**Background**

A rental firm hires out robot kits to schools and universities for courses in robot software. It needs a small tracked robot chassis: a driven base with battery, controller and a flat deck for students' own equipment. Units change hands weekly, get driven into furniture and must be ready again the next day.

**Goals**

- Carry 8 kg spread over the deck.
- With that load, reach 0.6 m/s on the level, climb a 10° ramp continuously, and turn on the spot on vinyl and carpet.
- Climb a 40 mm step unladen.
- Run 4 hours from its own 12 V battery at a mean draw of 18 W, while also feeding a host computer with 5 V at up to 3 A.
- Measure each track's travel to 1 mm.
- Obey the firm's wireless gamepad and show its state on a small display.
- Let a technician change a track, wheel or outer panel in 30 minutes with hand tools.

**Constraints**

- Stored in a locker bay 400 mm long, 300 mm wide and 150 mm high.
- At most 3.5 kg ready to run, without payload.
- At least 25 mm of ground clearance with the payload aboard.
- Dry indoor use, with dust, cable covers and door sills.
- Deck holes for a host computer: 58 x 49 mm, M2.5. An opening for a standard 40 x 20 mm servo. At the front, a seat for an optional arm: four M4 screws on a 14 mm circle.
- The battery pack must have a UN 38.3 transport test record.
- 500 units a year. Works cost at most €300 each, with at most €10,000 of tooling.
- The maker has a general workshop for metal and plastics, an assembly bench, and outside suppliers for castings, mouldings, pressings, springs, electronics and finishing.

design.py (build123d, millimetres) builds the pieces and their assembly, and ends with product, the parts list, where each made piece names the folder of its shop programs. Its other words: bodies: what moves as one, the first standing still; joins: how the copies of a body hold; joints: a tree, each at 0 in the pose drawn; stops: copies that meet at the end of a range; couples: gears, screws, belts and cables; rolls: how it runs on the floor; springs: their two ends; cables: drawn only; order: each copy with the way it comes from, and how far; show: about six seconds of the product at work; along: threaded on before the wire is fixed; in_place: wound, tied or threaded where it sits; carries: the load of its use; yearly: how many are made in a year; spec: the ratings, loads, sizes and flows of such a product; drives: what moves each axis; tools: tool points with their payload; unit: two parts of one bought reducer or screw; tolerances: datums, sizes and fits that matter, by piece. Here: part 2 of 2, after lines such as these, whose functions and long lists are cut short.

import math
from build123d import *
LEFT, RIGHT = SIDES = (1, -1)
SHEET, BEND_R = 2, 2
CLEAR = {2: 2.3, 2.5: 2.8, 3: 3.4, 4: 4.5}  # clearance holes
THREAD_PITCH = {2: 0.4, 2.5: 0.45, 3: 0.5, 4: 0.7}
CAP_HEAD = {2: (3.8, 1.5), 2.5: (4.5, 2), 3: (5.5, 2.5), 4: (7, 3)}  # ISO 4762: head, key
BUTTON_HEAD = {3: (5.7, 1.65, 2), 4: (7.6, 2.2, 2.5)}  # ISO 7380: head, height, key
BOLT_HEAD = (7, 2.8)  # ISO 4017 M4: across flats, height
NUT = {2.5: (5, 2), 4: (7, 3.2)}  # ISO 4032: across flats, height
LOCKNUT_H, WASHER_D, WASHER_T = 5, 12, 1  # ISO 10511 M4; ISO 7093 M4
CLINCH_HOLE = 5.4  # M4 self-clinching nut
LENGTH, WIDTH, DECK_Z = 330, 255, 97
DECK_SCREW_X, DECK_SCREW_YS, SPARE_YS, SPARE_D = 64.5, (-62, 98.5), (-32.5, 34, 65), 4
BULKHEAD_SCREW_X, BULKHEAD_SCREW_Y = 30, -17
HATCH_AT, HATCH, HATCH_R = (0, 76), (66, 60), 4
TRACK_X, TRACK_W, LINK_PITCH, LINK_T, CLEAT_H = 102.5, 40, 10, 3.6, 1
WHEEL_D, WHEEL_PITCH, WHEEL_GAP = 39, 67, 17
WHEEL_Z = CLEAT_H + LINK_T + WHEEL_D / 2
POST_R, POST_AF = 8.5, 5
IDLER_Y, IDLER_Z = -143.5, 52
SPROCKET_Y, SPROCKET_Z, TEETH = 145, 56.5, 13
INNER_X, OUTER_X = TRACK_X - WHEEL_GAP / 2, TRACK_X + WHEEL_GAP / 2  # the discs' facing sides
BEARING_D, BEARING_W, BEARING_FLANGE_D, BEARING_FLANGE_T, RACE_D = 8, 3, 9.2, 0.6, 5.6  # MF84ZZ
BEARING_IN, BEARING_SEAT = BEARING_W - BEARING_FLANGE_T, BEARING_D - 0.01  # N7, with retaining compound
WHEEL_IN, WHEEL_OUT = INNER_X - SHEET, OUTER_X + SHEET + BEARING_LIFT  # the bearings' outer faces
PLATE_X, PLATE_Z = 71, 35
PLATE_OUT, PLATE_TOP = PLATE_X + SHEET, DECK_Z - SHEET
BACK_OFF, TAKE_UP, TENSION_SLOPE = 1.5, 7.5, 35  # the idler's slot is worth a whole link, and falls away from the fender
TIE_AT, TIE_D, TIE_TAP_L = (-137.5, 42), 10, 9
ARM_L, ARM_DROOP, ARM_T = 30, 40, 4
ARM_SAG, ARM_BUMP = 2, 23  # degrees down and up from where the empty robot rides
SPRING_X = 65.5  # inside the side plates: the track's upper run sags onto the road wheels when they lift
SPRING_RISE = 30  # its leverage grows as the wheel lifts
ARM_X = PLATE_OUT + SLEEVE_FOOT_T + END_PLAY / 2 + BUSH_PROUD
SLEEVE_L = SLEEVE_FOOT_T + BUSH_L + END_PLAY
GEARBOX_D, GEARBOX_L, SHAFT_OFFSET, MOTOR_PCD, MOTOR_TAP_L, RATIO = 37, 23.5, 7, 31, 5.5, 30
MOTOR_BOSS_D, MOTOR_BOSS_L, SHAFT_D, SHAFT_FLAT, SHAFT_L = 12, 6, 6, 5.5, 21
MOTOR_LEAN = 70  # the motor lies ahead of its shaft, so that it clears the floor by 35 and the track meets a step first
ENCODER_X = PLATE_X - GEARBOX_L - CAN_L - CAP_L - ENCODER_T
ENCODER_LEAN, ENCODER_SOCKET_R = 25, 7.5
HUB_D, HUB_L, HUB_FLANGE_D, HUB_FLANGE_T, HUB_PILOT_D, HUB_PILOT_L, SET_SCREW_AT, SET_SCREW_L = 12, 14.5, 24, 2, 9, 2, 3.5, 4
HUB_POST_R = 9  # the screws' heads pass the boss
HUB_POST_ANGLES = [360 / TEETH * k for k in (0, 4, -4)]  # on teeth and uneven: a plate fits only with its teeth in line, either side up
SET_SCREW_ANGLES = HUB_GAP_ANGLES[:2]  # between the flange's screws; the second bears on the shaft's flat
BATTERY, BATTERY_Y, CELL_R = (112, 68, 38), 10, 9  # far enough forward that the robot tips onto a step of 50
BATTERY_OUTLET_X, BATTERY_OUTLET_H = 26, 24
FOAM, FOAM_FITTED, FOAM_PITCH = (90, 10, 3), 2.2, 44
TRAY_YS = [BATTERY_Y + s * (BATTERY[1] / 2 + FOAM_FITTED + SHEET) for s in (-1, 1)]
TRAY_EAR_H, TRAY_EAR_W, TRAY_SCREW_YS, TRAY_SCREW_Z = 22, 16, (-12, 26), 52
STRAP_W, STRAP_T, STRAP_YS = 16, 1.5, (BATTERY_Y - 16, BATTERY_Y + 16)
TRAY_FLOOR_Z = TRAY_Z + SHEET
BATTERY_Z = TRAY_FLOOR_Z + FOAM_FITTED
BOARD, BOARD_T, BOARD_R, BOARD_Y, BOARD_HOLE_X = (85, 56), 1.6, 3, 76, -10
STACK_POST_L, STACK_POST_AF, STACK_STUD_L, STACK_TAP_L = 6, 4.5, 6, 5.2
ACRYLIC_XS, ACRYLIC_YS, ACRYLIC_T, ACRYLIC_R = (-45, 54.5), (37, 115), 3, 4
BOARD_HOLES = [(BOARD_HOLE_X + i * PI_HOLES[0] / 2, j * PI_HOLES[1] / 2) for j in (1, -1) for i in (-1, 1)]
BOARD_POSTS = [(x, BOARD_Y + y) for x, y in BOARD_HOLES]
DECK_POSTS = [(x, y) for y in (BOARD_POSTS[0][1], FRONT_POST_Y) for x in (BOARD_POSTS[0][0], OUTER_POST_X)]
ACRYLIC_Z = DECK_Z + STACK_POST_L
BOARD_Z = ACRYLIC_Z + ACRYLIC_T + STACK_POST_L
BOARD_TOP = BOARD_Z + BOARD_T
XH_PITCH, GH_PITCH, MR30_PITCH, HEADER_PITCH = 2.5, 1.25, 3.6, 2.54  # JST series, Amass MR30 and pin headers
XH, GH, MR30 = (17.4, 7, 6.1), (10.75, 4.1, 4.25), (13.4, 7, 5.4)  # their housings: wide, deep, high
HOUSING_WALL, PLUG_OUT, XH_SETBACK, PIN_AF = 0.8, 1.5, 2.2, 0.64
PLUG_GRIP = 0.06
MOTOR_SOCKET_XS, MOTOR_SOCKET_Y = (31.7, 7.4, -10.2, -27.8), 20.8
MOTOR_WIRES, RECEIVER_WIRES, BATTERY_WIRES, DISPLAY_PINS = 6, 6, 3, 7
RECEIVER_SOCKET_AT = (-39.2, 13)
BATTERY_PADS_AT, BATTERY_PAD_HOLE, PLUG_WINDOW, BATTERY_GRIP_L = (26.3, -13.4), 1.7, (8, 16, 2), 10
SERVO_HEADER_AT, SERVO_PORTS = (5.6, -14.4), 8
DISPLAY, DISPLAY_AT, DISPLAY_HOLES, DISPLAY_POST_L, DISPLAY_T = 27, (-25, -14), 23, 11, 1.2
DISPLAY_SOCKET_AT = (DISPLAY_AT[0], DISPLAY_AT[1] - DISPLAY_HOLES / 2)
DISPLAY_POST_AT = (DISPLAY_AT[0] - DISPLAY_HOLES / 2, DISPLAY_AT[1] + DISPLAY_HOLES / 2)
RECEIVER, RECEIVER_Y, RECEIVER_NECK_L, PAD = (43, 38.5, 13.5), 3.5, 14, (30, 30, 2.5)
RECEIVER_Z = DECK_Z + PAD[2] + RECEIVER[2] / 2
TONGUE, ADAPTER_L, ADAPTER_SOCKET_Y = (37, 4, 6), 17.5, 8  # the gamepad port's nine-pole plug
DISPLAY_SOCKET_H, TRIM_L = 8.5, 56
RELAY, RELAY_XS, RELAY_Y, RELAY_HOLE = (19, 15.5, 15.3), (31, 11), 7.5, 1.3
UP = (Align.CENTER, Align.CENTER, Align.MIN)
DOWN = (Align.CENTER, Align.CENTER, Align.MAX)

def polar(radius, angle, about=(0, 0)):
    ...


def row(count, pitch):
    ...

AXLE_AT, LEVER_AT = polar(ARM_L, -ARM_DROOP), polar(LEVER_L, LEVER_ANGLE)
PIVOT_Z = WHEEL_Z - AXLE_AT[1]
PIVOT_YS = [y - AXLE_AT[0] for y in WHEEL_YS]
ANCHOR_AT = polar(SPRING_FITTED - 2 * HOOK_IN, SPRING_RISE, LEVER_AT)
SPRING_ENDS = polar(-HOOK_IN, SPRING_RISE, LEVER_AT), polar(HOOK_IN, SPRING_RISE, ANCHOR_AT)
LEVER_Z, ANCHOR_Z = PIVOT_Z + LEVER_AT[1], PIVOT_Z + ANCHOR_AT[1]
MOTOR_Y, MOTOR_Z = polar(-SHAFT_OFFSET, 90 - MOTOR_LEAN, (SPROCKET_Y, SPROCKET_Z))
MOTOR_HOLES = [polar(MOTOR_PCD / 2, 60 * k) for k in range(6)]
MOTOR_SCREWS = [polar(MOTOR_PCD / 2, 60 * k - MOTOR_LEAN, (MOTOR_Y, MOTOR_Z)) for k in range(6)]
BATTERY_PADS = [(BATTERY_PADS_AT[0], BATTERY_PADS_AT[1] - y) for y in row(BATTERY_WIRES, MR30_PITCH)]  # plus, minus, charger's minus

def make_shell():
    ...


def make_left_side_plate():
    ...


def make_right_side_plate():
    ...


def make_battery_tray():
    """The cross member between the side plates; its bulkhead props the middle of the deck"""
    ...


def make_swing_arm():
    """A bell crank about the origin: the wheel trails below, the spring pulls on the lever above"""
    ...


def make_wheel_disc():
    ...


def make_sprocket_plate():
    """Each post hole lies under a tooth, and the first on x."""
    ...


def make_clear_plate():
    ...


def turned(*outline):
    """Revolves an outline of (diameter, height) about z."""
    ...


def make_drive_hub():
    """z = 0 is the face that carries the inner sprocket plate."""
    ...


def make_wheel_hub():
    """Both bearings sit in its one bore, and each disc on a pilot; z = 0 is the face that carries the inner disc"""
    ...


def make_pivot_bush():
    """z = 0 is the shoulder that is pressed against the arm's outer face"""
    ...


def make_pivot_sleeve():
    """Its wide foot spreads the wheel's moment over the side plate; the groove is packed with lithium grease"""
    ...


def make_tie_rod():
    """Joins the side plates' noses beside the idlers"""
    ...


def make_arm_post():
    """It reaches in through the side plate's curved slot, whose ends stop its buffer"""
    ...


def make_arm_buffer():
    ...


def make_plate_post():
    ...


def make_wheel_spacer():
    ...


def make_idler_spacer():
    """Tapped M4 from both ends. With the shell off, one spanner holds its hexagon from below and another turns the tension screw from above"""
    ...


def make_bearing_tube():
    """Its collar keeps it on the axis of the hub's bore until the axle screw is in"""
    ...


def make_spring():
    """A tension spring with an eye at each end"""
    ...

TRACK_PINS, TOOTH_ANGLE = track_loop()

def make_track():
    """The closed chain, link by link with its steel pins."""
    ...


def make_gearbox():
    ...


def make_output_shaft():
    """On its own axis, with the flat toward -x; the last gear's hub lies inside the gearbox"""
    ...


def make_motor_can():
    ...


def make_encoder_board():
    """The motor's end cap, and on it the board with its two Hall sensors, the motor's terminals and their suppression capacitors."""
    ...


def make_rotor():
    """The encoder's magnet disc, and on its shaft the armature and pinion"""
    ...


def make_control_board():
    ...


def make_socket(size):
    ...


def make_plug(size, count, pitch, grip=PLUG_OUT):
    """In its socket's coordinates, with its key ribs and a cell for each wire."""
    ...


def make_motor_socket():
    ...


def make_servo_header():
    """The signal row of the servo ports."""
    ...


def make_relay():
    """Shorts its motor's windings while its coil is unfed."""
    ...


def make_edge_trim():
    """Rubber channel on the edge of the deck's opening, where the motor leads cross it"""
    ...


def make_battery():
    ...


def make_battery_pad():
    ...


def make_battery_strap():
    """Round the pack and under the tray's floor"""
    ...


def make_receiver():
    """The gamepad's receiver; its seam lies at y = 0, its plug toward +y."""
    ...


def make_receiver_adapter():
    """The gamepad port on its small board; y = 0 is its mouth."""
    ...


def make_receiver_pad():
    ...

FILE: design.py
def make_display_board():
    with BuildPart() as board:
        with BuildSketch():
            RectangleRounded(DISPLAY, DISPLAY, 1)
            with GridLocations(DISPLAY_HOLES, DISPLAY_HOLES, 2, 2):
                Circle(CLEAR[2] / 2, mode=Mode.SUBTRACT)
        extrude(amount=DISPLAY_T)
    return board.part


def make_display_glass():
    with BuildPart() as glass:
        Box(DISPLAY - 0.4, DISPLAY_HOLES - 4.5, 1.5, align=UP)
        with Locations((0, DISPLAY_HOLES / 2 - 0.5, 0)):
            Box(12, 3.6, 0.4, align=UP)
    return glass.part


def make_display_header():
    with BuildPart() as header:
        Box(DISPLAY_PINS * HEADER_PITCH, HEADER_PITCH, DISPLAY_POST_L - DISPLAY_SOCKET_H, align=UP)
        with GridLocations(HEADER_PITCH, 0, DISPLAY_PINS, 1):
            Box(PIN_AF, PIN_AF, 6, align=DOWN)
    return header.part


def make_display_socket():
    with BuildPart() as socket:
        Box(DISPLAY_PINS * HEADER_PITCH + 0.4, HEADER_PITCH, DISPLAY_SOCKET_H, align=UP)
        with GridLocations(HEADER_PITCH, 0, DISPLAY_PINS, 1):
            Box(PIN_AF, PIN_AF, BOARD_T + 1.4, align=DOWN)
            with Locations((0, 0, DISPLAY_SOCKET_H)):
                Box(PIN_AF - PLUG_GRIP, PIN_AF - PLUG_GRIP, 6.5, align=DOWN, mode=Mode.SUBTRACT)
    return socket.part


# ---------------------------------------------------------------- standard parts
def hexagon(across_flats, height, z=0, mode=Mode.ADD):
    with BuildSketch(Plane.XY.offset(z)) as section:
        RegularPolygon(across_flats / 2, 6, major_radius=False)
    extrude(section.sketch, height, mode=mode)


def make_cap_screw(d, length):
    head, key = CAP_HEAD[d]
    with BuildPart() as screw:
        turned((0, -length), (0.76 * d, -length), (d, 0.12 * d - length), (d, 0), (head, 0), (head, 0.9 * d), (0.9 * head, d), (0, d))
        hexagon(key, 0.55 * d, 0.45 * d, Mode.SUBTRACT)
    return screw.part


def make_set_screw():
    with BuildPart() as screw:
        turned((0, -SET_SCREW_L), (2.3, -SET_SCREW_L), (3, 0.36 - SET_SCREW_L), (3, 0), (0, 0))
        hexagon(1.5, -1.5, mode=Mode.SUBTRACT)
    return screw.part


def make_button_screw(d, length):
    head, height, key = BUTTON_HEAD[d]
    with BuildPart() as screw:
        turned((0, -length), (0.77 * d, -length), (d, 0.12 * d - length), (d, 0), (head, 0), (head, 0.15 * height), (0.91 * head, 0.4 * height), (1.25 * key, height), (0, height))
        hexagon(key, -2 / 3 * height, height, Mode.SUBTRACT)
    return screw.part


def make_bolt(length):
    with BuildPart() as bolt:
        turned((0, -length), (3.1, -length), (4, 0.48 - length), (4, 0), (0, 0))
        hexagon(*BOLT_HEAD)
    return bolt.part


def make_nut(d):
    with BuildPart() as nut:
        hexagon(*NUT[d])
        Hole(d / 2)
    return nut.part


def make_locknut():
    with BuildPart() as nut:
        hexagon(*NUT[4])
        turned((0, NUT[4][1]), (6.6, NUT[4][1]), (5.6, LOCKNUT_H), (0, LOCKNUT_H))
        Hole(4 / 2)
    return nut.part


def make_washer():
    with BuildPart() as washer:
        turned((4.3, 0), (WASHER_D, 0), (WASHER_D, WASHER_T), (4.3, WASHER_T))
    return washer.part


def make_clinch_nut():
    with BuildPart() as nut:  # its shank has a knurl and an undercut that the sheet flows into
        turned((4, -0.9), (CLINCH_HOLE, -0.9), (CLINCH_HOLE, 0), (7.9, 0), (7.9, 2), (4, 2))
    return nut.part


def make_hex_post(d, across_flats, length):
    with BuildPart() as post:
        hexagon(across_flats, length)
        Hole(d / 2)
    return post.part


def make_stack_post():
    with BuildPart() as post:
        hexagon(STACK_POST_AF, STACK_POST_L)
        Cylinder(2.5 / 2, STACK_STUD_L, align=DOWN)
        with Locations((0, 0, STACK_POST_L)):
            Hole(2.5 / 2, STACK_TAP_L)
    return post.part


def make_bearing_outer():
    """With its balls and shields; the flange's seat is z = 0"""
    with BuildPart() as ring:
        low, bore = -BEARING_FLANGE_T, RACE_D + 0.04
        turned((bore, low + 0.3), (7.3, low + 0.3), (7.3, low), (BEARING_FLANGE_D, low), (BEARING_FLANGE_D, 0), (BEARING_D, 0), (BEARING_D, BEARING_IN - 0.15),
               (BEARING_D - 0.3, BEARING_IN), (7.3, BEARING_IN), (7.3, BEARING_IN - 0.3), (bore, BEARING_IN - 0.3))
    return ring.part


def make_bearing_inner():
    with BuildPart() as ring:
        turned((4, -BEARING_FLANGE_T), (RACE_D, -BEARING_FLANGE_T), (RACE_D, BEARING_IN), (4, BEARING_IN))
    return ring.part


# ---------------------------------------------------------------- places
def outward(side, x, y, z, turn=0):
    """On that side, with the piece's z away from the middle and its x turned from the rear toward the top."""
    return Plane((side * x, y, z), x_dir=(0, *polar(1, turn)), z_dir=(side, 0, 0)).location


def inward(side, x, y, z, turn=0):
    return Plane((side * x, y, z), x_dir=(0, *polar(1, turn)), z_dir=(-side, 0, 0)).location


def hanging(x, y, z):
    return Location((x, y, z), (180, 0, 0))


def on_board(x, y, lift=0, turn=0):
    return Location((x, BOARD_Y + y, BOARD_TOP + lift), turn)


def on_motor(side, lean):
    return outward(side, PLATE_X, MOTOR_Y, MOTOR_Z, 90 - 90 * side - lean)


def spring_end(side, pivot_y, end):
    return [side * SPRING_X, pivot_y + SPRING_ENDS[end][0], PIVOT_Z + SPRING_ENDS[end][1]]


def circle_of_screws(wheels, radius, angles):
    return [(s, *polar(radius, turn + angle, (y, z)), turn + angle + 30) for s, y, z, turn in wheels for angle in angles]


STATIONS = [(s, y) for s in SIDES for y in PIVOT_YS]
WHEEL_TURNS = (95, 35, 50, 100, 30, 25, 5, 10)
ROAD_WHEELS = [(s, y + AXLE_AT[0], WHEEL_Z, turn) for (s, y), turn in zip(STATIONS, WHEEL_TURNS)]
IDLERS = [(s, IDLER_Y, IDLER_Z, 0) for s in SIDES]
WHEELS = ROAD_WHEELS + IDLERS
SPROCKETS = [(s, SPROCKET_Y, SPROCKET_Z, TOOTH_ANGLE) for s in SIDES]
WHEEL_SCREWS, SPROCKET_POSTS = circle_of_screws(WHEELS, POST_R, (0, 120, 240)), circle_of_screws(SPROCKETS, HUB_POST_R, HUB_POST_ANGLES)
BEARING_SEATS = [place for s, y, z, _ in WHEELS for place in (outward(s, WHEEL_IN + BEARING_FLANGE_T, y, z), inward(s, WHEEL_OUT - BEARING_FLANGE_T, y, z))]
DECK_SCREWS = [(s * DECK_SCREW_X, y) for s in SIDES for y in DECK_SCREW_YS] + [(s * BULKHEAD_SCREW_X, BULKHEAD_SCREW_Y) for s in SIDES]
TRAY_SCREWS = [(s, y, TRAY_SCREW_Z) for s in SIDES for y in TRAY_SCREW_YS]
SET_SCREWS = [outward(s, INNER_X - SHEET, y, z, turn) * Plane((*polar(SET_SCREW_L + seat, angle), SET_SCREW_AT - HUB_L), z_dir=(*polar(1, angle), 0)).location
              for s, y, z, turn in SPROCKETS for angle, seat in zip(SET_SCREW_ANGLES, (SHAFT_D / 2, SHAFT_FLAT - SHAFT_D / 2))]
MOTOR_PORTS = [on_board(x, MOTOR_SOCKET_Y + XH_SETBACK) for x in MOTOR_SOCKET_XS]
ENCODER_PORTS = [inward(s, ENCODER_X, MOTOR_Y, MOTOR_Z, -ENCODER_LEAN + 90 + 90 * s) * Location((0, ENCODER_SOCKET_R, 0)) for s in SIDES]
BATTERY_PORT = Location((BATTERY_OUTLET_X, BATTERY_Y + BATTERY[1] / 2, BATTERY_Z + BATTERY_OUTLET_H))
FOAM_PLACES = [*(Location((0, BATTERY_Y + y, TRAY_FLOOR_Z)) for y in row(2, FOAM_PITCH)),
               *(Location((0, TRAY_YS[0] + SHEET, z), (-90, 0, 0)) for z in (BATTERY_Z + FOAM[1] / 2, BATTERY_Z + BATTERY[2] - FOAM[1] / 2)),
               Location((0, TRAY_YS[1] - SHEET, BATTERY_Z + FOAM[1] / 2), (90, 0, 0))]
RECEIVER_PORT = on_board(*RECEIVER_SOCKET_AT, turn=90) * Location((0, -1.6, 0))
ADAPTER_AT = Location((0, RECEIVER_Y + RECEIVER_NECK_L, RECEIVER_Z))
ADAPTER_PORT = ADAPTER_AT * Location((0, ADAPTER_SOCKET_Y, 0), (0, 180, 0))

if __name__ == "__main__":
    m3x6, m3x8, m4x8, m25x6 = make_cap_screw(3, 6), make_cap_screw(3, 8), make_cap_screw(4, 8), make_cap_screw(2.5, 6)
    pivot_screw, post_screw, axle_screw = make_button_screw(4, 25), make_button_screw(3, 8), make_cap_screw(4, 45)
    idler_screw, tension_screw, wheel_hub, buffer, foam = make_cap_screw(4, 30), make_bolt(10), make_wheel_hub(), make_arm_buffer(), make_battery_pad()
    locknut, washer, clinch_nut, set_screw, stack_nut = make_locknut(), make_washer(), make_clinch_nut(), make_set_screw(), make_nut(2.5)
    arm, bush, sleeve, arm_post, plate_post, spring = make_swing_arm(), make_pivot_bush(), make_pivot_sleeve(), make_arm_post(), make_plate_post(), make_spring()
    disc, wheel_post, tube, wheel_spacer, idler_spacer = make_wheel_disc(), make_hex_post(3, POST_AF, WHEEL_GAP), make_bearing_tube(), make_wheel_spacer(), make_idler_spacer()
    bearing_outer, bearing_inner, sprocket_plate, hub, track = make_bearing_outer(), make_bearing_inner(), make_sprocket_plate(), make_drive_hub(), make_track()
    gearbox, shaft, can, encoder, rotor = make_gearbox(), make_output_shaft(), make_motor_can(), make_encoder_board(), make_rotor()
    strap, stack_post, m2x5, relay = make_battery_strap(), make_stack_post(), make_cap_screw(2, 5), make_relay()
    motor_socket, motor_plug, encoder_socket = make_motor_socket(), make_plug(XH, MOTOR_WIRES, XH_PITCH), make_socket(XH)
    receiver_socket, receiver_plug = make_socket(GH), make_plug(GH, RECEIVER_WIRES, GH_PITCH)
    assembly = Compound(children=[
        Location() * make_shell(),  # Shell-1
        Location() * make_left_side_plate(),  # Left side plate-1
        Location() * make_right_side_plate(),  # Right side plate-1
        Location() * make_battery_tray(),  # Battery tray-1
        *[Location((x, y, DECK_Z)) * m4x8 for x, y in DECK_SCREWS],  # Deck screw, thread lock
        *[hanging(x, y, PLATE_TOP - SHEET) * clinch_nut for x, y in DECK_SCREWS],  # Clinch nut
        *[inward(s, PLATE_X - SHEET, y, z) * clinch_nut for s, y, z in TRAY_SCREWS],  # Clinch nut
        *[outward(s, PLATE_OUT, y, z) * m4x8 for s, y, z in TRAY_SCREWS],  # Tray screw, thread lock
        outward(LEFT, 0, *TIE_AT) * make_tie_rod(),  # Tie rod-1
        *[outward(s, PLATE_OUT, *TIE_AT) * m4x8 for s in SIDES],  # Tie screw, thread lock

        *[outward(LEFT, s * (ARM_X + ARM_T / 2) - ARM_T / 2, y, PIVOT_Z) * arm for s, y in STATIONS],  # Swing arm
        *[inward(s, ARM_X + ARM_T, y, PIVOT_Z) * bush for s, y in STATIONS],  # Pivot bush
        *[outward(s, PLATE_OUT, y, PIVOT_Z) * sleeve for s, y in STATIONS],  # Pivot sleeve
        *[outward(s, PLATE_OUT + SLEEVE_L, y, PIVOT_Z) * washer for s, y in STATIONS],  # Pivot washer
        *[inward(s, PLATE_X, y, PIVOT_Z) * washer for s, y in STATIONS],  # Pivot washer
        *[outward(s, PLATE_OUT + SLEEVE_L + WASHER_T, y, PIVOT_Z) * pivot_screw for s, y in STATIONS],  # Pivot screw
        *[inward(s, PLATE_X - WASHER_T, y, PIVOT_Z) * locknut for s, y in STATIONS],  # Pivot nut
        *[inward(s, ARM_X, y + LEVER_AT[0], LEVER_Z) * arm_post for s, y in STATIONS],  # Arm post
        *[inward(s, ARM_X, y + LEVER_AT[0], LEVER_Z) * buffer for s, y in STATIONS],  # Arm buffer
        *[outward(s, ARM_X + ARM_T, y + LEVER_AT[0], LEVER_Z) * post_screw for s, y in STATIONS],  # Post screw, thread lock
        *[inward(s, PLATE_X, y + ANCHOR_AT[0], ANCHOR_Z) * plate_post for s, y in STATIONS],  # Plate post
        *[outward(s, PLATE_OUT, y + ANCHOR_AT[0], ANCHOR_Z) * post_screw for s, y in STATIONS],  # Post screw, thread lock
        *[Plane(spring_end(s, y, 0), x_dir=(0, *polar(1, SPRING_RISE + 90)), z_dir=(0, *polar(1, SPRING_RISE))).location * spring for s, y in STATIONS],  # Spring

        *[outward(s, INNER_X, y, z, turn) * wheel_hub for s, y, z, turn in WHEELS],  # Wheel hub
        *[place * disc for s, y, z, turn in WHEELS for place in (inward(s, INNER_X, y, z, turn), outward(s, OUTER_X, y, z, turn))],  # Wheel disc
        *[place * bearing_outer for place in BEARING_SEATS],  # Bearing outer ring
        *[place * bearing_inner for place in BEARING_SEATS],  # Bearing inner ring
        *[outward(s, WHEEL_IN + BEARING_W, y, z) * tube for s, y, z, _ in WHEELS],  # Bearing tube
        *[outward(s, OUTER_X + SHEET, y, z) * m3x8 for s, y, z, _ in WHEEL_SCREWS + SPROCKET_POSTS],  # Wheel screw, thread lock
        *[inward(s, INNER_X - SHEET, y, z) * m3x8 for s, y, z, _ in WHEEL_SCREWS],  # Wheel screw, thread lock
        *[outward(s, ARM_X + ARM_T, y, z) * wheel_spacer for s, y, z, _ in ROAD_WHEELS],  # Wheel spacer
        *[outward(s, WHEEL_OUT, y, z) * axle_screw for s, y, z, _ in ROAD_WHEELS],  # Axle screw
        *[inward(s, ARM_X, y, z) * locknut for s, y, z, _ in ROAD_WHEELS],  # Axle nut
        *[outward(s, PLATE_OUT, y, z, TENSION_SLOPE) * idler_spacer for s, y, z, _ in IDLERS],  # Idler spacer
        *[outward(s, WHEEL_OUT, y, z) * idler_screw for s, y, z, _ in IDLERS],  # Idler screw, thread lock
        *[inward(s, PLATE_X, y, z) * washer for s, y, z, _ in IDLERS],  # Idler washer
        *[inward(s, PLATE_X - WASHER_T, y, z) * tension_screw for s, y, z, _ in IDLERS],  # Tension screw

        *[outward(s, INNER_X, y, z, turn) * wheel_post for s, y, z, turn in SPROCKET_POSTS],  # Wheel post
        *[place * sprocket_plate for s, y, z, turn in SPROCKETS for place in (inward(s, INNER_X, y, z, turn), outward(s, OUTER_X, y, z, turn))],  # Sprocket plate
        *[outward(s, INNER_X - SHEET, y, z, turn) * hub for s, y, z, turn in SPROCKETS],  # Drive hub
        *[inward(s, INNER_X - SHEET - HUB_FLANGE_T, y, z) * m3x8 for s, y, z, _ in SPROCKET_POSTS],  # Hub screw, thread lock
        *[place * set_screw for place in SET_SCREWS],  # Set screw, thread lock
        *[Location((s * TRACK_X, 0, 0)) * track for s in SIDES],  # Track chain

        *[on_motor(s, MOTOR_LEAN) * gearbox for s in SIDES],  # Gearbox
        *[outward(s, PLATE_X, y, z, turn) * shaft for s, y, z, turn in SPROCKETS],  # Output shaft
        *[on_motor(s, ENCODER_LEAN) * can for s in SIDES],  # Motor stator
        *[on_motor(s, 0) * rotor for s in SIDES],  # Motor rotor
        *[on_motor(s, ENCODER_LEAN) * encoder for s in SIDES],  # Encoder board
        *[port * encoder_socket for port in ENCODER_PORTS],  # Encoder socket
        *[port * motor_plug for port in ENCODER_PORTS],  # Encoder plug
        *[outward(s, PLATE_OUT, y, z) * m3x6 for s in SIDES for y, z in MOTOR_SCREWS],  # Motor screw, thread lock

        Location((0, BATTERY_Y, BATTERY_Z)) * make_battery(),  # Battery-1
        BATTERY_PORT * make_socket(MR30),  # Battery socket-1
        BATTERY_PORT * make_plug(MR30, BATTERY_WIRES, MR30_PITCH, BATTERY_GRIP_L),  # Battery plug-1
        *[place * foam for place in FOAM_PLACES],  # Battery pad
        *[Location((0, y, BATTERY_Z)) * strap for y in STRAP_YS],  # Battery strap
        *[Location((x, y, DECK_Z)) * stack_post for x, y in DECK_POSTS],  # Stack post
        *[Location((x, y, ACRYLIC_Z + ACRYLIC_T)) * stack_post for x, y in BOARD_POSTS],  # Stack post
        *[hanging(x, y, PLATE_TOP) * stack_nut for x, y in DECK_POSTS],  # Stack nut
        *[hanging(x, y, ACRYLIC_Z) * stack_nut for x, y in BOARD_POSTS[1:]],  # Stack nut
        *[Location((x, y, ACRYLIC_Z + ACRYLIC_T)) * m25x6 for x, y in DECK_POSTS[1:]],  # Stack screw
        *[on_board(x, y) * m25x6 for x, y in BOARD_HOLES],  # Stack screw
        Location((0, 0, ACRYLIC_Z)) * make_clear_plate(),  # Clear plate-1
        on_board(0, 0, -BOARD_T) * make_control_board(),  # Control board-1
        *[port * motor_socket for port in MOTOR_PORTS],  # Motor socket
        *[port * motor_plug for port in MOTOR_PORTS[:2]],  # Motor plug
        *[on_board(x, RELAY_Y) * relay for x in RELAY_XS],  # Relay
        on_board(*SERVO_HEADER_AT) * make_servo_header(),  # Servo header-1
        Location((HATCH_AT[0], HATCH_AT[1] + HATCH[1] / 2, DECK_Z - SHEET / 2)) * make_edge_trim(),  # Edge trim-1
        on_board(*DISPLAY_SOCKET_AT) * make_display_socket(),  # Display socket-1
        on_board(*DISPLAY_SOCKET_AT, DISPLAY_SOCKET_H) * make_display_header(),  # Display header-1
        on_board(*DISPLAY_AT, DISPLAY_POST_L) * make_display_board(),  # Display board-1
        on_board(*DISPLAY_AT, DISPLAY_POST_L + DISPLAY_T) * make_display_glass(),  # Display glass-1
        on_board(*DISPLAY_POST_AT) * make_hex_post(2, 3.2, DISPLAY_POST_L),  # Display post-1
        hanging(DISPLAY_POST_AT[0], BOARD_Y + DISPLAY_POST_AT[1], BOARD_Z) * m2x5,  # Display screw-1
        on_board(*DISPLAY_POST_AT, DISPLAY_POST_L + DISPLAY_T) * m2x5,  # Display screw-2
        RECEIVER_PORT * receiver_socket,  # Receiver socket-1
        ADAPTER_AT * make_receiver_adapter(),  # Receiver adapter-1
        ADAPTER_PORT * receiver_socket,  # Adapter socket-1
        *[port * receiver_plug for port in (RECEIVER_PORT, ADAPTER_PORT)],  # Receiver plug
        Location((0, RECEIVER_Y - RECEIVER[1] / 2, DECK_Z)) * make_receiver_pad(),  # Receiver pad-1
        Location((0, RECEIVER_Y, RECEIVER_Z)) * make_receiver(),  # Receiver-1
    ])


# ---------------------------------------------------------------- product
SILVER, BLACK, WHITE = "#dfe1e3 anodised aluminium", "black plastic", "white plastic"
GEARMOTOR = "brushed DC motor 12 V 15 W with 37 mm spur gearbox 1:30 and Hall encoder 11 ppr"
PACK = "lithium-ion battery 12 V 14 Ah, 3S4P 18650 of 3.5 Ah, with balancing protection board, separate charge port, thermistor, fuse and MR30 socket"
BEARING, OLED, ADAPTER = "flanged ball bearing MF84ZZ 4x8x3", "OLED display module 0.96 inch 128x64 3.3 V", "gamepad port adapter 3.3 V"
SIDE_NAMES = {LEFT: "left", RIGHT: "right"}
ARMS = [f"{SIDE_NAMES[s]} arm {k % 4 + 1}" for k, (s, _) in enumerate(STATIONS)]
WHEEL_NAMES = [name.replace("arm", "wheel") for name in ARMS] + [f"{side} idler" for side in SIDE_NAMES.values()]
PLATES = {LEFT: "Left side plate-1", RIGHT: "Right side plate-1"}
TRACKS = {LEFT: "Track chain-1", RIGHT: "Track chain-2"}
ACROSS, ABOVE, BELOW, AHEAD, BEHIND = (1, 0, 0), (0, 0, 1), (0, 0, -1), (0, -1, 0), (0, 1, 0)


def made(material, finish, *names):
    return {name: {"folder": name.lower().replace(" ", "_"), "material": material, "finish": finish} for name in names}


def bought(name, what, material, finish, grams, **more):
    return {name: {"bought": what, "material": material, "finish": finish, "grams": grams, **more}}


def thread(d, start, end, male=False, at=(0, 0)):
    return {"male": male, "d": d, "pitch": THREAD_PITCH[d], "from": [*at, start], "to": [*at, end]}


def nth(name, k, each=1, after=0):
    """The copies of a piece that belong to the k-th wheel, arm or side."""
    return [f"{name}-{after + k * each + j + 1}" for j in range(each)]


def locked(kind, *which):
    return nth(f"{kind} screw, thread lock", *which)


def put(copies, way=None, travel=20):
    return {"put": copies, "from": list(way), "travel": travel} if way else {"put": copies}


def inner_wheel_screws(k):
    return locked("Wheel", k, 3, 3 * len(WHEELS + SPROCKETS))


def axle_parts(k):
    """What stands still inside a road wheel."""
    return [nth(name, k)[0] for name in ("Wheel spacer", "Axle screw", "Axle nut", "Bearing tube")] + nth("Bearing inner ring", k, 2)

def wheel_steps(k):
    """Builds a wheel aside and bolts it on; a road wheel comes with its spacer already on its axle screw."""
    out, back, name = (WHEELS[k][0], 0, 0), (-WHEELS[k][0], 0, 0), WHEEL_NAMES[k]
    discs, bearings = nth("Wheel disc", k, 2), list(zip(nth("Bearing outer ring", k, 2), nth("Bearing inner ring", k, 2)))
    steps = [put(nth("Wheel hub", k)), put(list(bearings[0]), back), put(nth("Bearing tube", k), out), put(list(bearings[1]), out),
             put(discs[:1], back), put(inner_wheel_screws(k), back), put(discs[1:], out), put(locked("Wheel", k, 3), out)]
    if k < len(ARMS):
        steps += [put(nth("Axle screw", k), out, 55), put(nth("Wheel spacer", k), back, 30)]
    return [{"group": name, "steps": steps}, put([f"@{name}"], out, 50),
            put(nth("Axle nut", k), back) if k < len(ARMS) else put(locked("Idler", k - len(ARMS)), out, 55)]


def side_steps(i, s):
    out, back, side = (s, 0, 0), (-s, 0, 0), SIDE_NAMES[s]
    stations, k = range(4 * i, 4 * i + 4), len(WHEELS) + i
    steps = [put([PLATES[s]]), put(nth("Clinch nut", i, 2), BELOW, 6)]
    for j in stations:  # the sleeve is greased as it goes into the bush
        steps += [{"group": ARMS[j], "steps": [
            put(nth("Swing arm", j)), put(nth("Pivot bush", j), out),
            put(nth("Pivot sleeve", j), back), put(nth("Pivot washer", j), out), put(nth("Pivot screw", j), out, 30)]}, put([f"@{ARMS[j]}"], out)]
    steps += [put(nth("Pivot washer", i, 4, len(ARMS)), back), put(nth("Pivot nut", i, 4), back)]
    for j in stations:  # each post goes through its eye of the spring before it is screwed on
        steps += [{"group": f"{ARMS[j]} spring", "steps": [put(nth("Arm post", j)), put(nth("Spring", j), out), put(nth("Arm buffer", j), out)]},
                  put([f"@{ARMS[j]} spring"], back), put(locked("Post", j), out), put(nth("Plate post", j), back), put(locked("Post", j, 1, len(ARMS)), out)]
    for j in stations:
        steps += wheel_steps(j)
    motor = [nth(name, i)[0] for name in ("Gearbox", "Output shaft", "Motor stator", "Motor rotor", "Encoder board", "Encoder socket")]
    plates = nth("Sprocket plate", i, 2)
    return steps + [
        put(nth("Idler spacer", i), out), put(nth("Idler washer", i), back), put(nth("Tension screw", i), back),
        put(motor, back, 30), put(locked("Motor", i, 6), out),
        {"group": f"{side} sprocket", "steps": [put(nth("Drive hub", i)), put(plates[:1], out), put(nth("Wheel post", i, 3), out), put(locked("Hub", i, 3), back),
                                                put(plates[1:], out), put(locked("Wheel", k, 3), out)]},
        put([f"@{side} sprocket"], out, 30),
        *(put([copy], place.z_axis.direction, 6) for copy, place in zip(locked("Set", i, 2), SET_SCREWS[2 * i:]))]


def wire_end(port, size, x, grip=PLUG_OUT):
    """Where a wire leaves its plug, and which way."""
    return [round(v, 2) for v in (port * Location((x, size[1] + grip, size[2] / 2))).position], [round(v, 3) for v in port.y_axis.direction]


def wire(d, finish, start, way, end):
    return {"d": d, "finish": finish, "through": [["frame", *start], *(["frame", list(at), list(heading)] for at, heading in way), ["frame", end[0], [-v for v in end[1]]]]}


def motor_lead(i, s, hatch_x):
    """Six wires: round the clear plate's edge, down through the deck and back to the encoder's socket."""
    under, edge, socket_x = (DECK_Z + ACRYLIC_Z) / 2, ACRYLIC_YS[1], MOTOR_SOCKET_XS[i]
    return [wire(1.3, "#d9d8ee plastic", wire_end(MOTOR_PORTS[i], XH, -p * XH_PITCH), [
        ((socket_x - 1.7 * p, edge + 4, ACRYLIC_Z + 4.5), BELOW), ((hatch_x - 1.4 * p, edge - 9, under), AHEAD), ((hatch_x - 1.4 * p, edge - 15.5, PLATE_TOP - 2), BELOW),
        ((s * 7 - 1.4 * p, edge + 8, PLATE_TOP - 13), BEHIND), ((s * 10 - 1.4 * p, MOTOR_Y + 2 + 1.5 * s * p, PLATE_TOP - 11 + 0.5 * s * p), (0, 1, -0.1))],
        wire_end(ENCODER_PORTS[i], XH, -p * XH_PITCH)) for p in row(MOTOR_WIRES, 1)]


RECEIVER_LEAD = [wire(0.9, f"{colour} plastic", wire_end(ADAPTER_PORT, GH, p * GH_PITCH), [
    ((-p - 2, ACRYLIC_YS[0] + 5, DECK_Z + 2.5), (-0.3, 1, 0)), ((ACRYLIC_XS[0] + 2, BOARD_Y - 6 - p, DECK_Z + 2), (-1, 0.5, 0)),
    ((ACRYLIC_XS[0] - 7, BOARD_Y + 6 - 1.2 * p, ACRYLIC_Z + 5), (0, 0.7, 1))], wire_end(RECEIVER_PORT, GH, -p * GH_PITCH))
    for p, colour in zip(row(RECEIVER_WIRES, 1), ("red", "black", "blue", "yellow", "green", "white"))]
# Soldered to the board; it hangs in a loop behind the battery, where fingers reach its plug from below
BATTERY_LEAD = [wire(2, f"{colour} rubber", ([x, BOARD_Y + y, BOARD_Z], BELOW), [
    ((x, BOARD_Y + y, DECK_Z), BELOW), ((BATTERY_OUTLET_X + p, BOARD_Y + 6, PLATE_TOP - 11 - p / 2), (0, 1, -0.3)),
    ((BATTERY_OUTLET_X + p, BOARD_Y + 22, BATTERY_Z + BATTERY_OUTLET_H + 3), BELOW), ((BATTERY_OUTLET_X + p, BOARD_Y + 8, BATTERY_Z + BATTERY_OUTLET_H - 6), AHEAD)],
    wire_end(BATTERY_PORT, MR30, p, BATTERY_GRIP_L)) for (x, y), p, colour in zip(BATTERY_PADS, row(BATTERY_WIRES, MR30_PITCH), ("red", "black", "blue"))]
STRIDE = 220


def driven(distance):
    """Both tracks run that far."""
    return {"roll": distance, **{f"{side} drive": 360 * distance / (TEETH * LINK_PITCH) for side in SIDE_NAMES.values()}}


product = {
    "name": "Tracked aluminium robot chassis",
    "yearly": 500,
    "pieces": {
        **made("aluminium 5052-H32", SILVER, "Shell", "Left side plate", "Right side plate", "Battery tray", "Swing arm", "Wheel disc", "Sprocket plate"),
        **made("aluminium 6061-T6", "aluminium", "Wheel hub", "Wheel spacer", "Idler spacer", "Tie rod"),
        **made("brass C360", "brass", "Bearing tube", "Arm post", "Plate post"),
        **made("phosphor bronze", "bronze", "Pivot bush"),
        **made("stainless steel 303", "stainless steel", "Pivot sleeve", "Drive hub"),
        **made("stainless steel 304", "stainless steel", "Spring"),
        **made("acrylic", "clear", "Clear plate"),
        **made("FR4", BLACK, "Control board"),
        **{name: {"bought": size, "finish": "stainless steel"} for name, size in {
            "Pivot screw": "ISO7380 M4x25", "Pivot nut": "ISO10511 M4", "Axle screw": "ISO4762 M4x45", "Axle nut": "ISO10511 M4", "Tension screw": "ISO4017 M4x10",
            "Stack screw": "ISO4762 M2.5x6", "Stack nut": "ISO4032 M2.5", "Display screw": "ISO4762 M2x5", "Clinch nut": "CLINCH M4"}.items()},
        **{f"{kind} screw, thread lock": {"bought": size, "finish": "stainless steel"} for kind, size in {
            "Deck": "ISO4762 M4x8", "Tray": "ISO4762 M4x8", "Tie": "ISO4762 M4x8", "Idler": "ISO4762 M4x30", "Wheel": "ISO4762 M3x8",
            "Motor": "ISO4762 M3x6", "Hub": "ISO4762 M3x8", "Post": "ISO7380 M3x8", "Set": "ISO4026 M3x4"}.items()},
        **bought("Pivot washer", "large washer ISO 7093 M4", "stainless steel", "stainless steel", 0.8),
        **bought("Idler washer", "serrated lock washer 4.3 x 12 x 1", "stainless steel", "stainless steel", 0.8),
        **bought("Arm buffer", "rubber sleeve 6 x 10 x 4.5, 80 Shore A", "rubber NBR", "black rubber", 0.3),
        **bought("Wheel post", "hex standoff M3x17 female-female", "brass", "brass", 2.1, threads=[thread(3, 0, WHEEL_GAP)]),
        **bought("Display post", "hex standoff M2x11 female-female", "brass", "brass", 0.5, threads=[thread(2, 0, DISPLAY_POST_L)]),
        **bought("Stack post", "hex standoff M2.5x6+6 male-female", "brass", "brass", 0.9,
                 threads=[thread(2.5, 0, -STACK_STUD_L, True), thread(2.5, STACK_POST_L, STACK_POST_L - STACK_TAP_L)]),
        **bought("Bearing outer ring", BEARING, "bearing steel 100Cr6", "steel", 0.45),
        **bought("Bearing inner ring", BEARING, "bearing steel 100Cr6", "steel", 0.25),
        **bought("Track chain", f"track chain {TRACK_W} mm wide, {len(TRACK_PINS)} moulded links of {LINK_PITCH} mm pitch on steel pins", "acetal (POM)", "#1c1c1f plastic", 150),
        # The next six are one bought gearmotor; each is given its main material only
        **bought("Gearbox", GEARMOTOR, "steel", "#aaa69f paint", 75, threads=[thread(3, 0, -MOTOR_TAP_L, at=hole) for hole in MOTOR_HOLES]),
        **bought("Output shaft", GEARMOTOR, "stainless steel", "steel", 9),
        **bought("Motor stator", GEARMOTOR, "steel", "zinc steel", 48),
        **bought("Motor rotor", GEARMOTOR, "steel", BLACK, 28),
        **bought("Encoder board", GEARMOTOR, "FR4", BLACK, 7),
        **bought("Encoder socket", GEARMOTOR, "PA6", "#e6e0c4 plastic", 1),
        **bought("Battery", PACK, "PVC", "#1c2a86 plastic", 610),
        **bought("Battery socket", PACK, "PA6", "#e0b020 plastic", 1.5),
        **bought("Battery plug", "plug Amass MR30 15 A", "PA6", "#e0b020 plastic", 1.5),
        **bought("Battery pad", "self-adhesive foam strip 90 x 10 x 3", "foam", "black foam", 0.3),
        **bought("Battery strap", "hook-and-loop strap 16 x 350", "fabric", "dark grey fabric", 4),
        **bought("Edge trim", "rubber edge trim, U profile for 2 mm sheet", "rubber EPDM", "black rubber", 0.6),
        **bought("Motor socket", "socket JST S6B-XH-A 3 A", "PA6", WHITE, 0.9),
        **bought("Motor plug", "plug JST XHP-6 3 A", "PA6", WHITE, 0.6),
        **bought("Encoder plug", "plug JST XHP-6 3 A", "PA6", WHITE, 0.6),
        **bought("Receiver socket", "socket JST SM06B-GHS 1 A", "PA6", WHITE, 0.2),
        **bought("Receiver plug", "plug JST GHR-06V 1 A", "PA6", WHITE, 0.1),
        **bought("Display socket", "socket strip 1x7, 2.54 mm", "PA6", BLACK, 0.6),
        **bought("Servo header", "pin header 1x8, 2.54 mm", "PA6", "#e0b020 plastic", 0.5),
        **bought("Relay", "relay SRD-05VDC-SL-C, 5 V coil, changeover contact 7 A", "PA6", "#2460a8 plastic", 10),
        **bought("Display board", OLED, "FR4", "#27466e plastic", 1.7),
        **bought("Display glass", OLED, "glass", "#14161c plastic", 1.8),
        **bought("Display header", OLED, "PA6", BLACK, 0.4),
        **bought("Receiver", "gamepad receiver 2.4 GHz 3.3 V", "ABS", "#26282d plastic", 14),
        **bought("Receiver adapter", ADAPTER, "FR4", BLACK, 4),
        **bought("Adapter socket", ADAPTER, "PA6", WHITE, 0.2),
        **bought("Receiver pad", "double-sided foam pad 30 x 30 x 2.5", "foam", "black foam", 0.4),
    },
    "bodies": {
        "frame": [],
        **{name: [nth(piece, k)[0] for piece in ("Swing arm", "Pivot bush", "Arm post", "Arm buffer")] + locked("Post", k) + axle_parts(k) for k, name in enumerate(ARMS)},
        **{name: nth("Wheel disc", k, 2) + nth("Bearing outer ring", k, 2) + nth("Wheel hub", k) + locked("Wheel", k, 3) + inner_wheel_screws(k)
           for k, name in enumerate(WHEEL_NAMES)},
        **{f"{side} sprocket": nth("Sprocket plate", i, 2) + nth("Drive hub", i) + nth("Output shaft", i) + locked("Set", i, 2) + locked("Hub", i, 3)
           + nth("Wheel post", i, 3) + locked("Wheel", len(WHEELS) + i, 3) for i, side in enumerate(SIDE_NAMES.values())},
        **{f"{side} rotor": nth("Motor rotor", i) for i, side in enumerate(SIDE_NAMES.values())},
    },
    "joins": [
        *([f"Clinch nut-{k}", sheet, "press"] for k, sheet in enumerate([PLATES[LEFT]] * 2 + [PLATES[RIGHT]] * 2 + ["Battery tray-1"] * 6, 1)),
        *([f"Pivot bush-{k}", f"Swing arm-{k}", "press"] for k in range(1, len(ARMS) + 1)),
        *([f"Arm buffer-{k}", f"Arm post-{k}", "press"] for k in range(1, len(ARMS) + 1)),
        *([ring, *nth("Wheel hub", k), "press"] for k in range(len(WHEELS)) for ring in nth("Bearing outer ring", k, 2)),
        *([socket, "Control board-1", "solder"] for socket in (*nth("Motor socket", 0, 4), *nth("Relay", 0, 2), "Receiver socket-1", "Display socket-1", "Servo header-1")),
        # The plugs hold by their locks, latches and sprung contacts, and come out by hand
        *([f"{kind} plug-{k}", f"{kind} socket-{k}", "press"] for kind, k in (("Motor", 1), ("Motor", 2), ("Encoder", 1), ("Encoder", 2), ("Battery", 1), ("Receiver", 1))),
        ["Receiver plug-2", "Adapter socket-1", "press"], ["Receiver adapter-1", "Receiver-1", "press"], ["Display header-1", "Display socket-1", "press"],
        # Pads and trim are self-adhesive, and the straps close by hook and loop
        ["Receiver pad-1", "Shell-1", "glue"], ["Receiver-1", "Receiver pad-1", "glue"], ["Edge trim-1", "Shell-1", "glue"],
        *([pad, "Battery tray-1", "glue"] for pad in nth("Battery pad", 0, len(FOAM_PLACES))),
        *([strap, held, "tie"] for strap in nth("Battery strap", 0, 2) for held in ("Battery-1", "Battery tray-1")),
    ],
    "joints": [
        *({"name": f"{SIDE_NAMES[s]} drive", "type": "hinge", "on": "frame", "moves": f"{SIDE_NAMES[s]} sprocket", "at": [s * PLATE_X, y, z], "axis": ACROSS}
          for s, y, z, _ in SPROCKETS),
        *({"name": f"{side} rotor", "type": "hinge", "on": "frame", "moves": f"{side} rotor", "at": [s * (PLATE_X - GEARBOX_L), MOTOR_Y, MOTOR_Z], "axis": ACROSS}
          for s, side in SIDE_NAMES.items()),
        *({"name": name, "type": "hinge", "on": "frame", "moves": name, "at": [s * (ARM_X + ARM_T / 2), y, PIVOT_Z], "axis": ACROSS, "range": [-ARM_SAG, ARM_BUMP]}
          for name, (s, y) in zip(ARMS, STATIONS)),
        # Each idler's axle also slides in its slot while the track is set, and is then clamped
        *({"name": name, "type": "hinge", "on": carrier, "moves": name, "at": [s * TRACK_X, y, z], "axis": ACROSS}
          for name, carrier, (s, y, z, _) in zip(WHEEL_NAMES, ARMS + ["frame"] * 2, WHEELS)),
    ],
    "stops": [{"joint": name, "at": end, "between": [f"Arm buffer-{k + 1}", PLATES[STATIONS[k][0]]]} for k, name in enumerate(ARMS) for end in (-ARM_SAG, ARM_BUMP)],
    "springs": [{"copy": f"Spring-{k + 1}", "from": [ARMS[k], spring_end(s, y, 0)], "to": ["frame", spring_end(s, y, 1)]} for k, (s, y) in enumerate(STATIONS)],
    "couples": [
        *({"follows": f"{side} rotor", "drive": f"{side} drive", "ratio": RATIO, "between": nth("Motor rotor", i) + nth("Output shaft", i), "unit": True}
          for i, side in enumerate(SIDE_NAMES.values())),
        *({"follows": name, "drive": f"{SIDE_NAMES[s]} drive", "belt": TRACKS[s],
           "between": [nth("Wheel disc", k, 2)[s == LEFT], nth("Sprocket plate", SIDES.index(s), 2)[k % 2]]} for k, (name, (s, *_)) in enumerate(zip(WHEEL_NAMES, WHEELS))),
    ],
    # The gearmotor is bought to these figures: 340 rpm and 0.2 A free, 2.2 ohms, 0.26 N m an amp at the shaft; rated at 1.35 A, peak at the bridges' 3 A
    # With the payload: 13 teeth x 10 mm x 323 rpm = 0.70 m/s on the level, a slope of 12 degrees at the rated torque, and a turn on the spot at
    # 0.29, 0.43 or 0.58 N m where the floor's friction is 0.3, 0.5 or 0.7. The firmware cuts a motor whose encoder shows it overloaded for 5 s
    "drives": [{"joint": f"{side} drive", "by": nth("Motor stator", i) + nth("Motor rotor", i), "rated": 0.3, "peak": 0.72, "speed": 1940, "brake": False}
               for i, side in enumerate(SIDE_NAMES.values())],
    "rolls": {"along": AHEAD, "wheels": []},  # it runs on its tracks, not on wheels, and steers by running them at unequal speeds
    "tools": [{"on": "Shell-1", "at": [0, 0, DECK_Z], "payload_kg": 8}],
    "carries": [{"on": ["Shell-1"], "newtons": 80}],
    # Supply rails
    #   12 V, 6 A, 9 A for seconds: battery > battery lead > 7 A slow fuse > main switch's transistors > motor bridges and both 5 V converters
    #   Charging, 12.6 V 2 A from the current-limited charger in the box: barrel socket > 3 A fuse > battery lead, whose third wire is the pack's own charge port
    #   5 V, 3 A: first converter > USB-A outlet for a host computer. 5 V, 3 A: second converter > servo header, and through the main switch's second pole > the relays' coils
    #   3.3 V, 0.15 A: either 5 V rail, through a diode > regulator > microcontroller, inertial sensor, CAN, USB bridge, display, receiver, encoders
    # Left motor and encoder: bridge U2 (2 A lasting, 3 A limit) with relay K1, and timer 5 > J3 > first motor lead. Right motor and encoder: bridge U3 with relay K2, and timer 3 > J4 > second motor lead
    # Each relay's moving contact holds one of its motor's wires: on the bridge while the coil is fed, and otherwise on the motor's other wire
    # Receiver: J14 > receiver lead > adapter. Display: J15. CAN socket J9 and motor sockets J5 and J6 are left free for the user
    # There is no holding brake and no stop button; the main switch cuts the drives and the relays' coils
    "cables": motor_lead(0, LEFT, 27) + motor_lead(1, RIGHT, 7) + RECEIVER_LEAD + BATTERY_LEAD,
    "order": [
        put(["Battery tray-1"]), put(nth("Clinch nut", 0, 2, 4), BELOW, 6), put(nth("Clinch nut", 0, 2, 6), (-1, 0, 0), 6), put(nth("Clinch nut", 0, 2, 8), ACROSS, 6),
        *(put([pad], place.z_axis.direction, 6) for pad, place in zip(nth("Battery pad", 0, len(FOAM_PLACES)), FOAM_PLACES)),
        *(step for i, (s, side) in enumerate(SIDE_NAMES.items()) for step in (
            {"group": f"{side} side", "steps": side_steps(i, s)}, put([f"@{side} side"], (s, 0, 0), 70), put(locked("Tray", i, 2), (s, 0, 0), 12))),
        put(["Tie rod-1"], BELOW), *(put(locked("Tie", i), (s, 0, 0), 12) for i, s in enumerate(SIDES)), *wheel_steps(len(ARMS)), *wheel_steps(len(ARMS) + 1),
        {"put": list(TRACKS.values()), "in_place": "wound"},  # laid round open, and closed by its last pin while the end wheels are pushed up
        {"put": ["Battery-1", "Battery socket-1"], "path": [[0, 0, 11], [0, 22, 0], [0, 0, 50]]}, {"put": nth("Battery strap", 0, 2), "in_place": "wound"},
        {"group": "top", "steps": [
            put(["Shell-1"]), put(["Edge trim-1"], AHEAD, 6), put(nth("Stack post", 0, 4), ABOVE), put(nth("Stack nut", 0, 4), BELOW),
            {"group": "carrier", "steps": [put(["Clear plate-1"]), put(nth("Stack post", 0, 3, 5), ABOVE), put(nth("Stack nut", 0, 3, 4), BELOW)]},
            put(["@carrier"], ABOVE), put(["Stack post-5", *nth("Stack screw", 0, 3)], ABOVE),
            {"group": "controller", "steps": [
                put(["Control board-1"]), *(put([socket], ABOVE) for socket in nth("Motor socket", 0, 4)),
                put(nth("Relay", 0, 2), ABOVE), put(["Receiver socket-1", "Display socket-1", "Servo header-1", "Display post-1"], ABOVE),
                put(["Display screw-1"], BELOW)]},
            put(["@controller"], ABOVE), put(nth("Stack screw", 0, 4, 3), ABOVE),
            put(["Display header-1", "Display board-1", "Display glass-1"], ABOVE), put(["Display screw-2"], ABOVE),
            {"group": "radio", "steps": [put(["Receiver-1"]), put(["Receiver adapter-1", "Adapter socket-1"], BEHIND), put(["Receiver plug-2"], BEHIND)]},
            put(["Receiver pad-1"], ABOVE), put(["@radio"], ABOVE), put(["Receiver plug-1"], (-1, 0, 0))]},
        put(["@top"], ABOVE, 80), put(locked("Deck", 0, 6), ABOVE),
        # The motor leads are threaded down through the deck by their small plugs; the battery is plugged in last, in the open bay behind it
        put(nth("Motor plug", 0, 2), BEHIND), *(put(nth("Encoder plug", i), port.y_axis.direction, 10) for i, port in enumerate(ENCODER_PORTS)),
        {"put": ["Battery plug-1"], "path": [[0, 12, 0], [0, 0, -50]]},
    ],
    "show": [
        {"move": driven(STRIDE / 2), "seconds": 1.2},
        *({"move": {**driven(STRIDE / 2 + STRIDE / 8 * (k + 1)), **{name: ARM_BUMP * (j % 4 == k) for j, name in enumerate(ARMS)}}, "seconds": 0.55, "steady": True}
          for k in range(5)),
        {"move": driven(0), "seconds": 2},
    ],
    # The bearings' seat is 8 N7
    "tolerances": {"Wheel hub": {"features": [{"at": [0, 0, WHEEL_GAP / 2], "d": BEARING_SEAT, "size": [-0.009, 0.006], "ra": 0.8}]}},
    "spec": {"grams": 3100, "size": [WIDTH, LENGTH, None], "volts": 12, "watts": 18, "run_hours": 4,
             "mates": [["Left side plate-1", "PCD 31"], ["Right side plate-1", "PCD 31"]]},
}
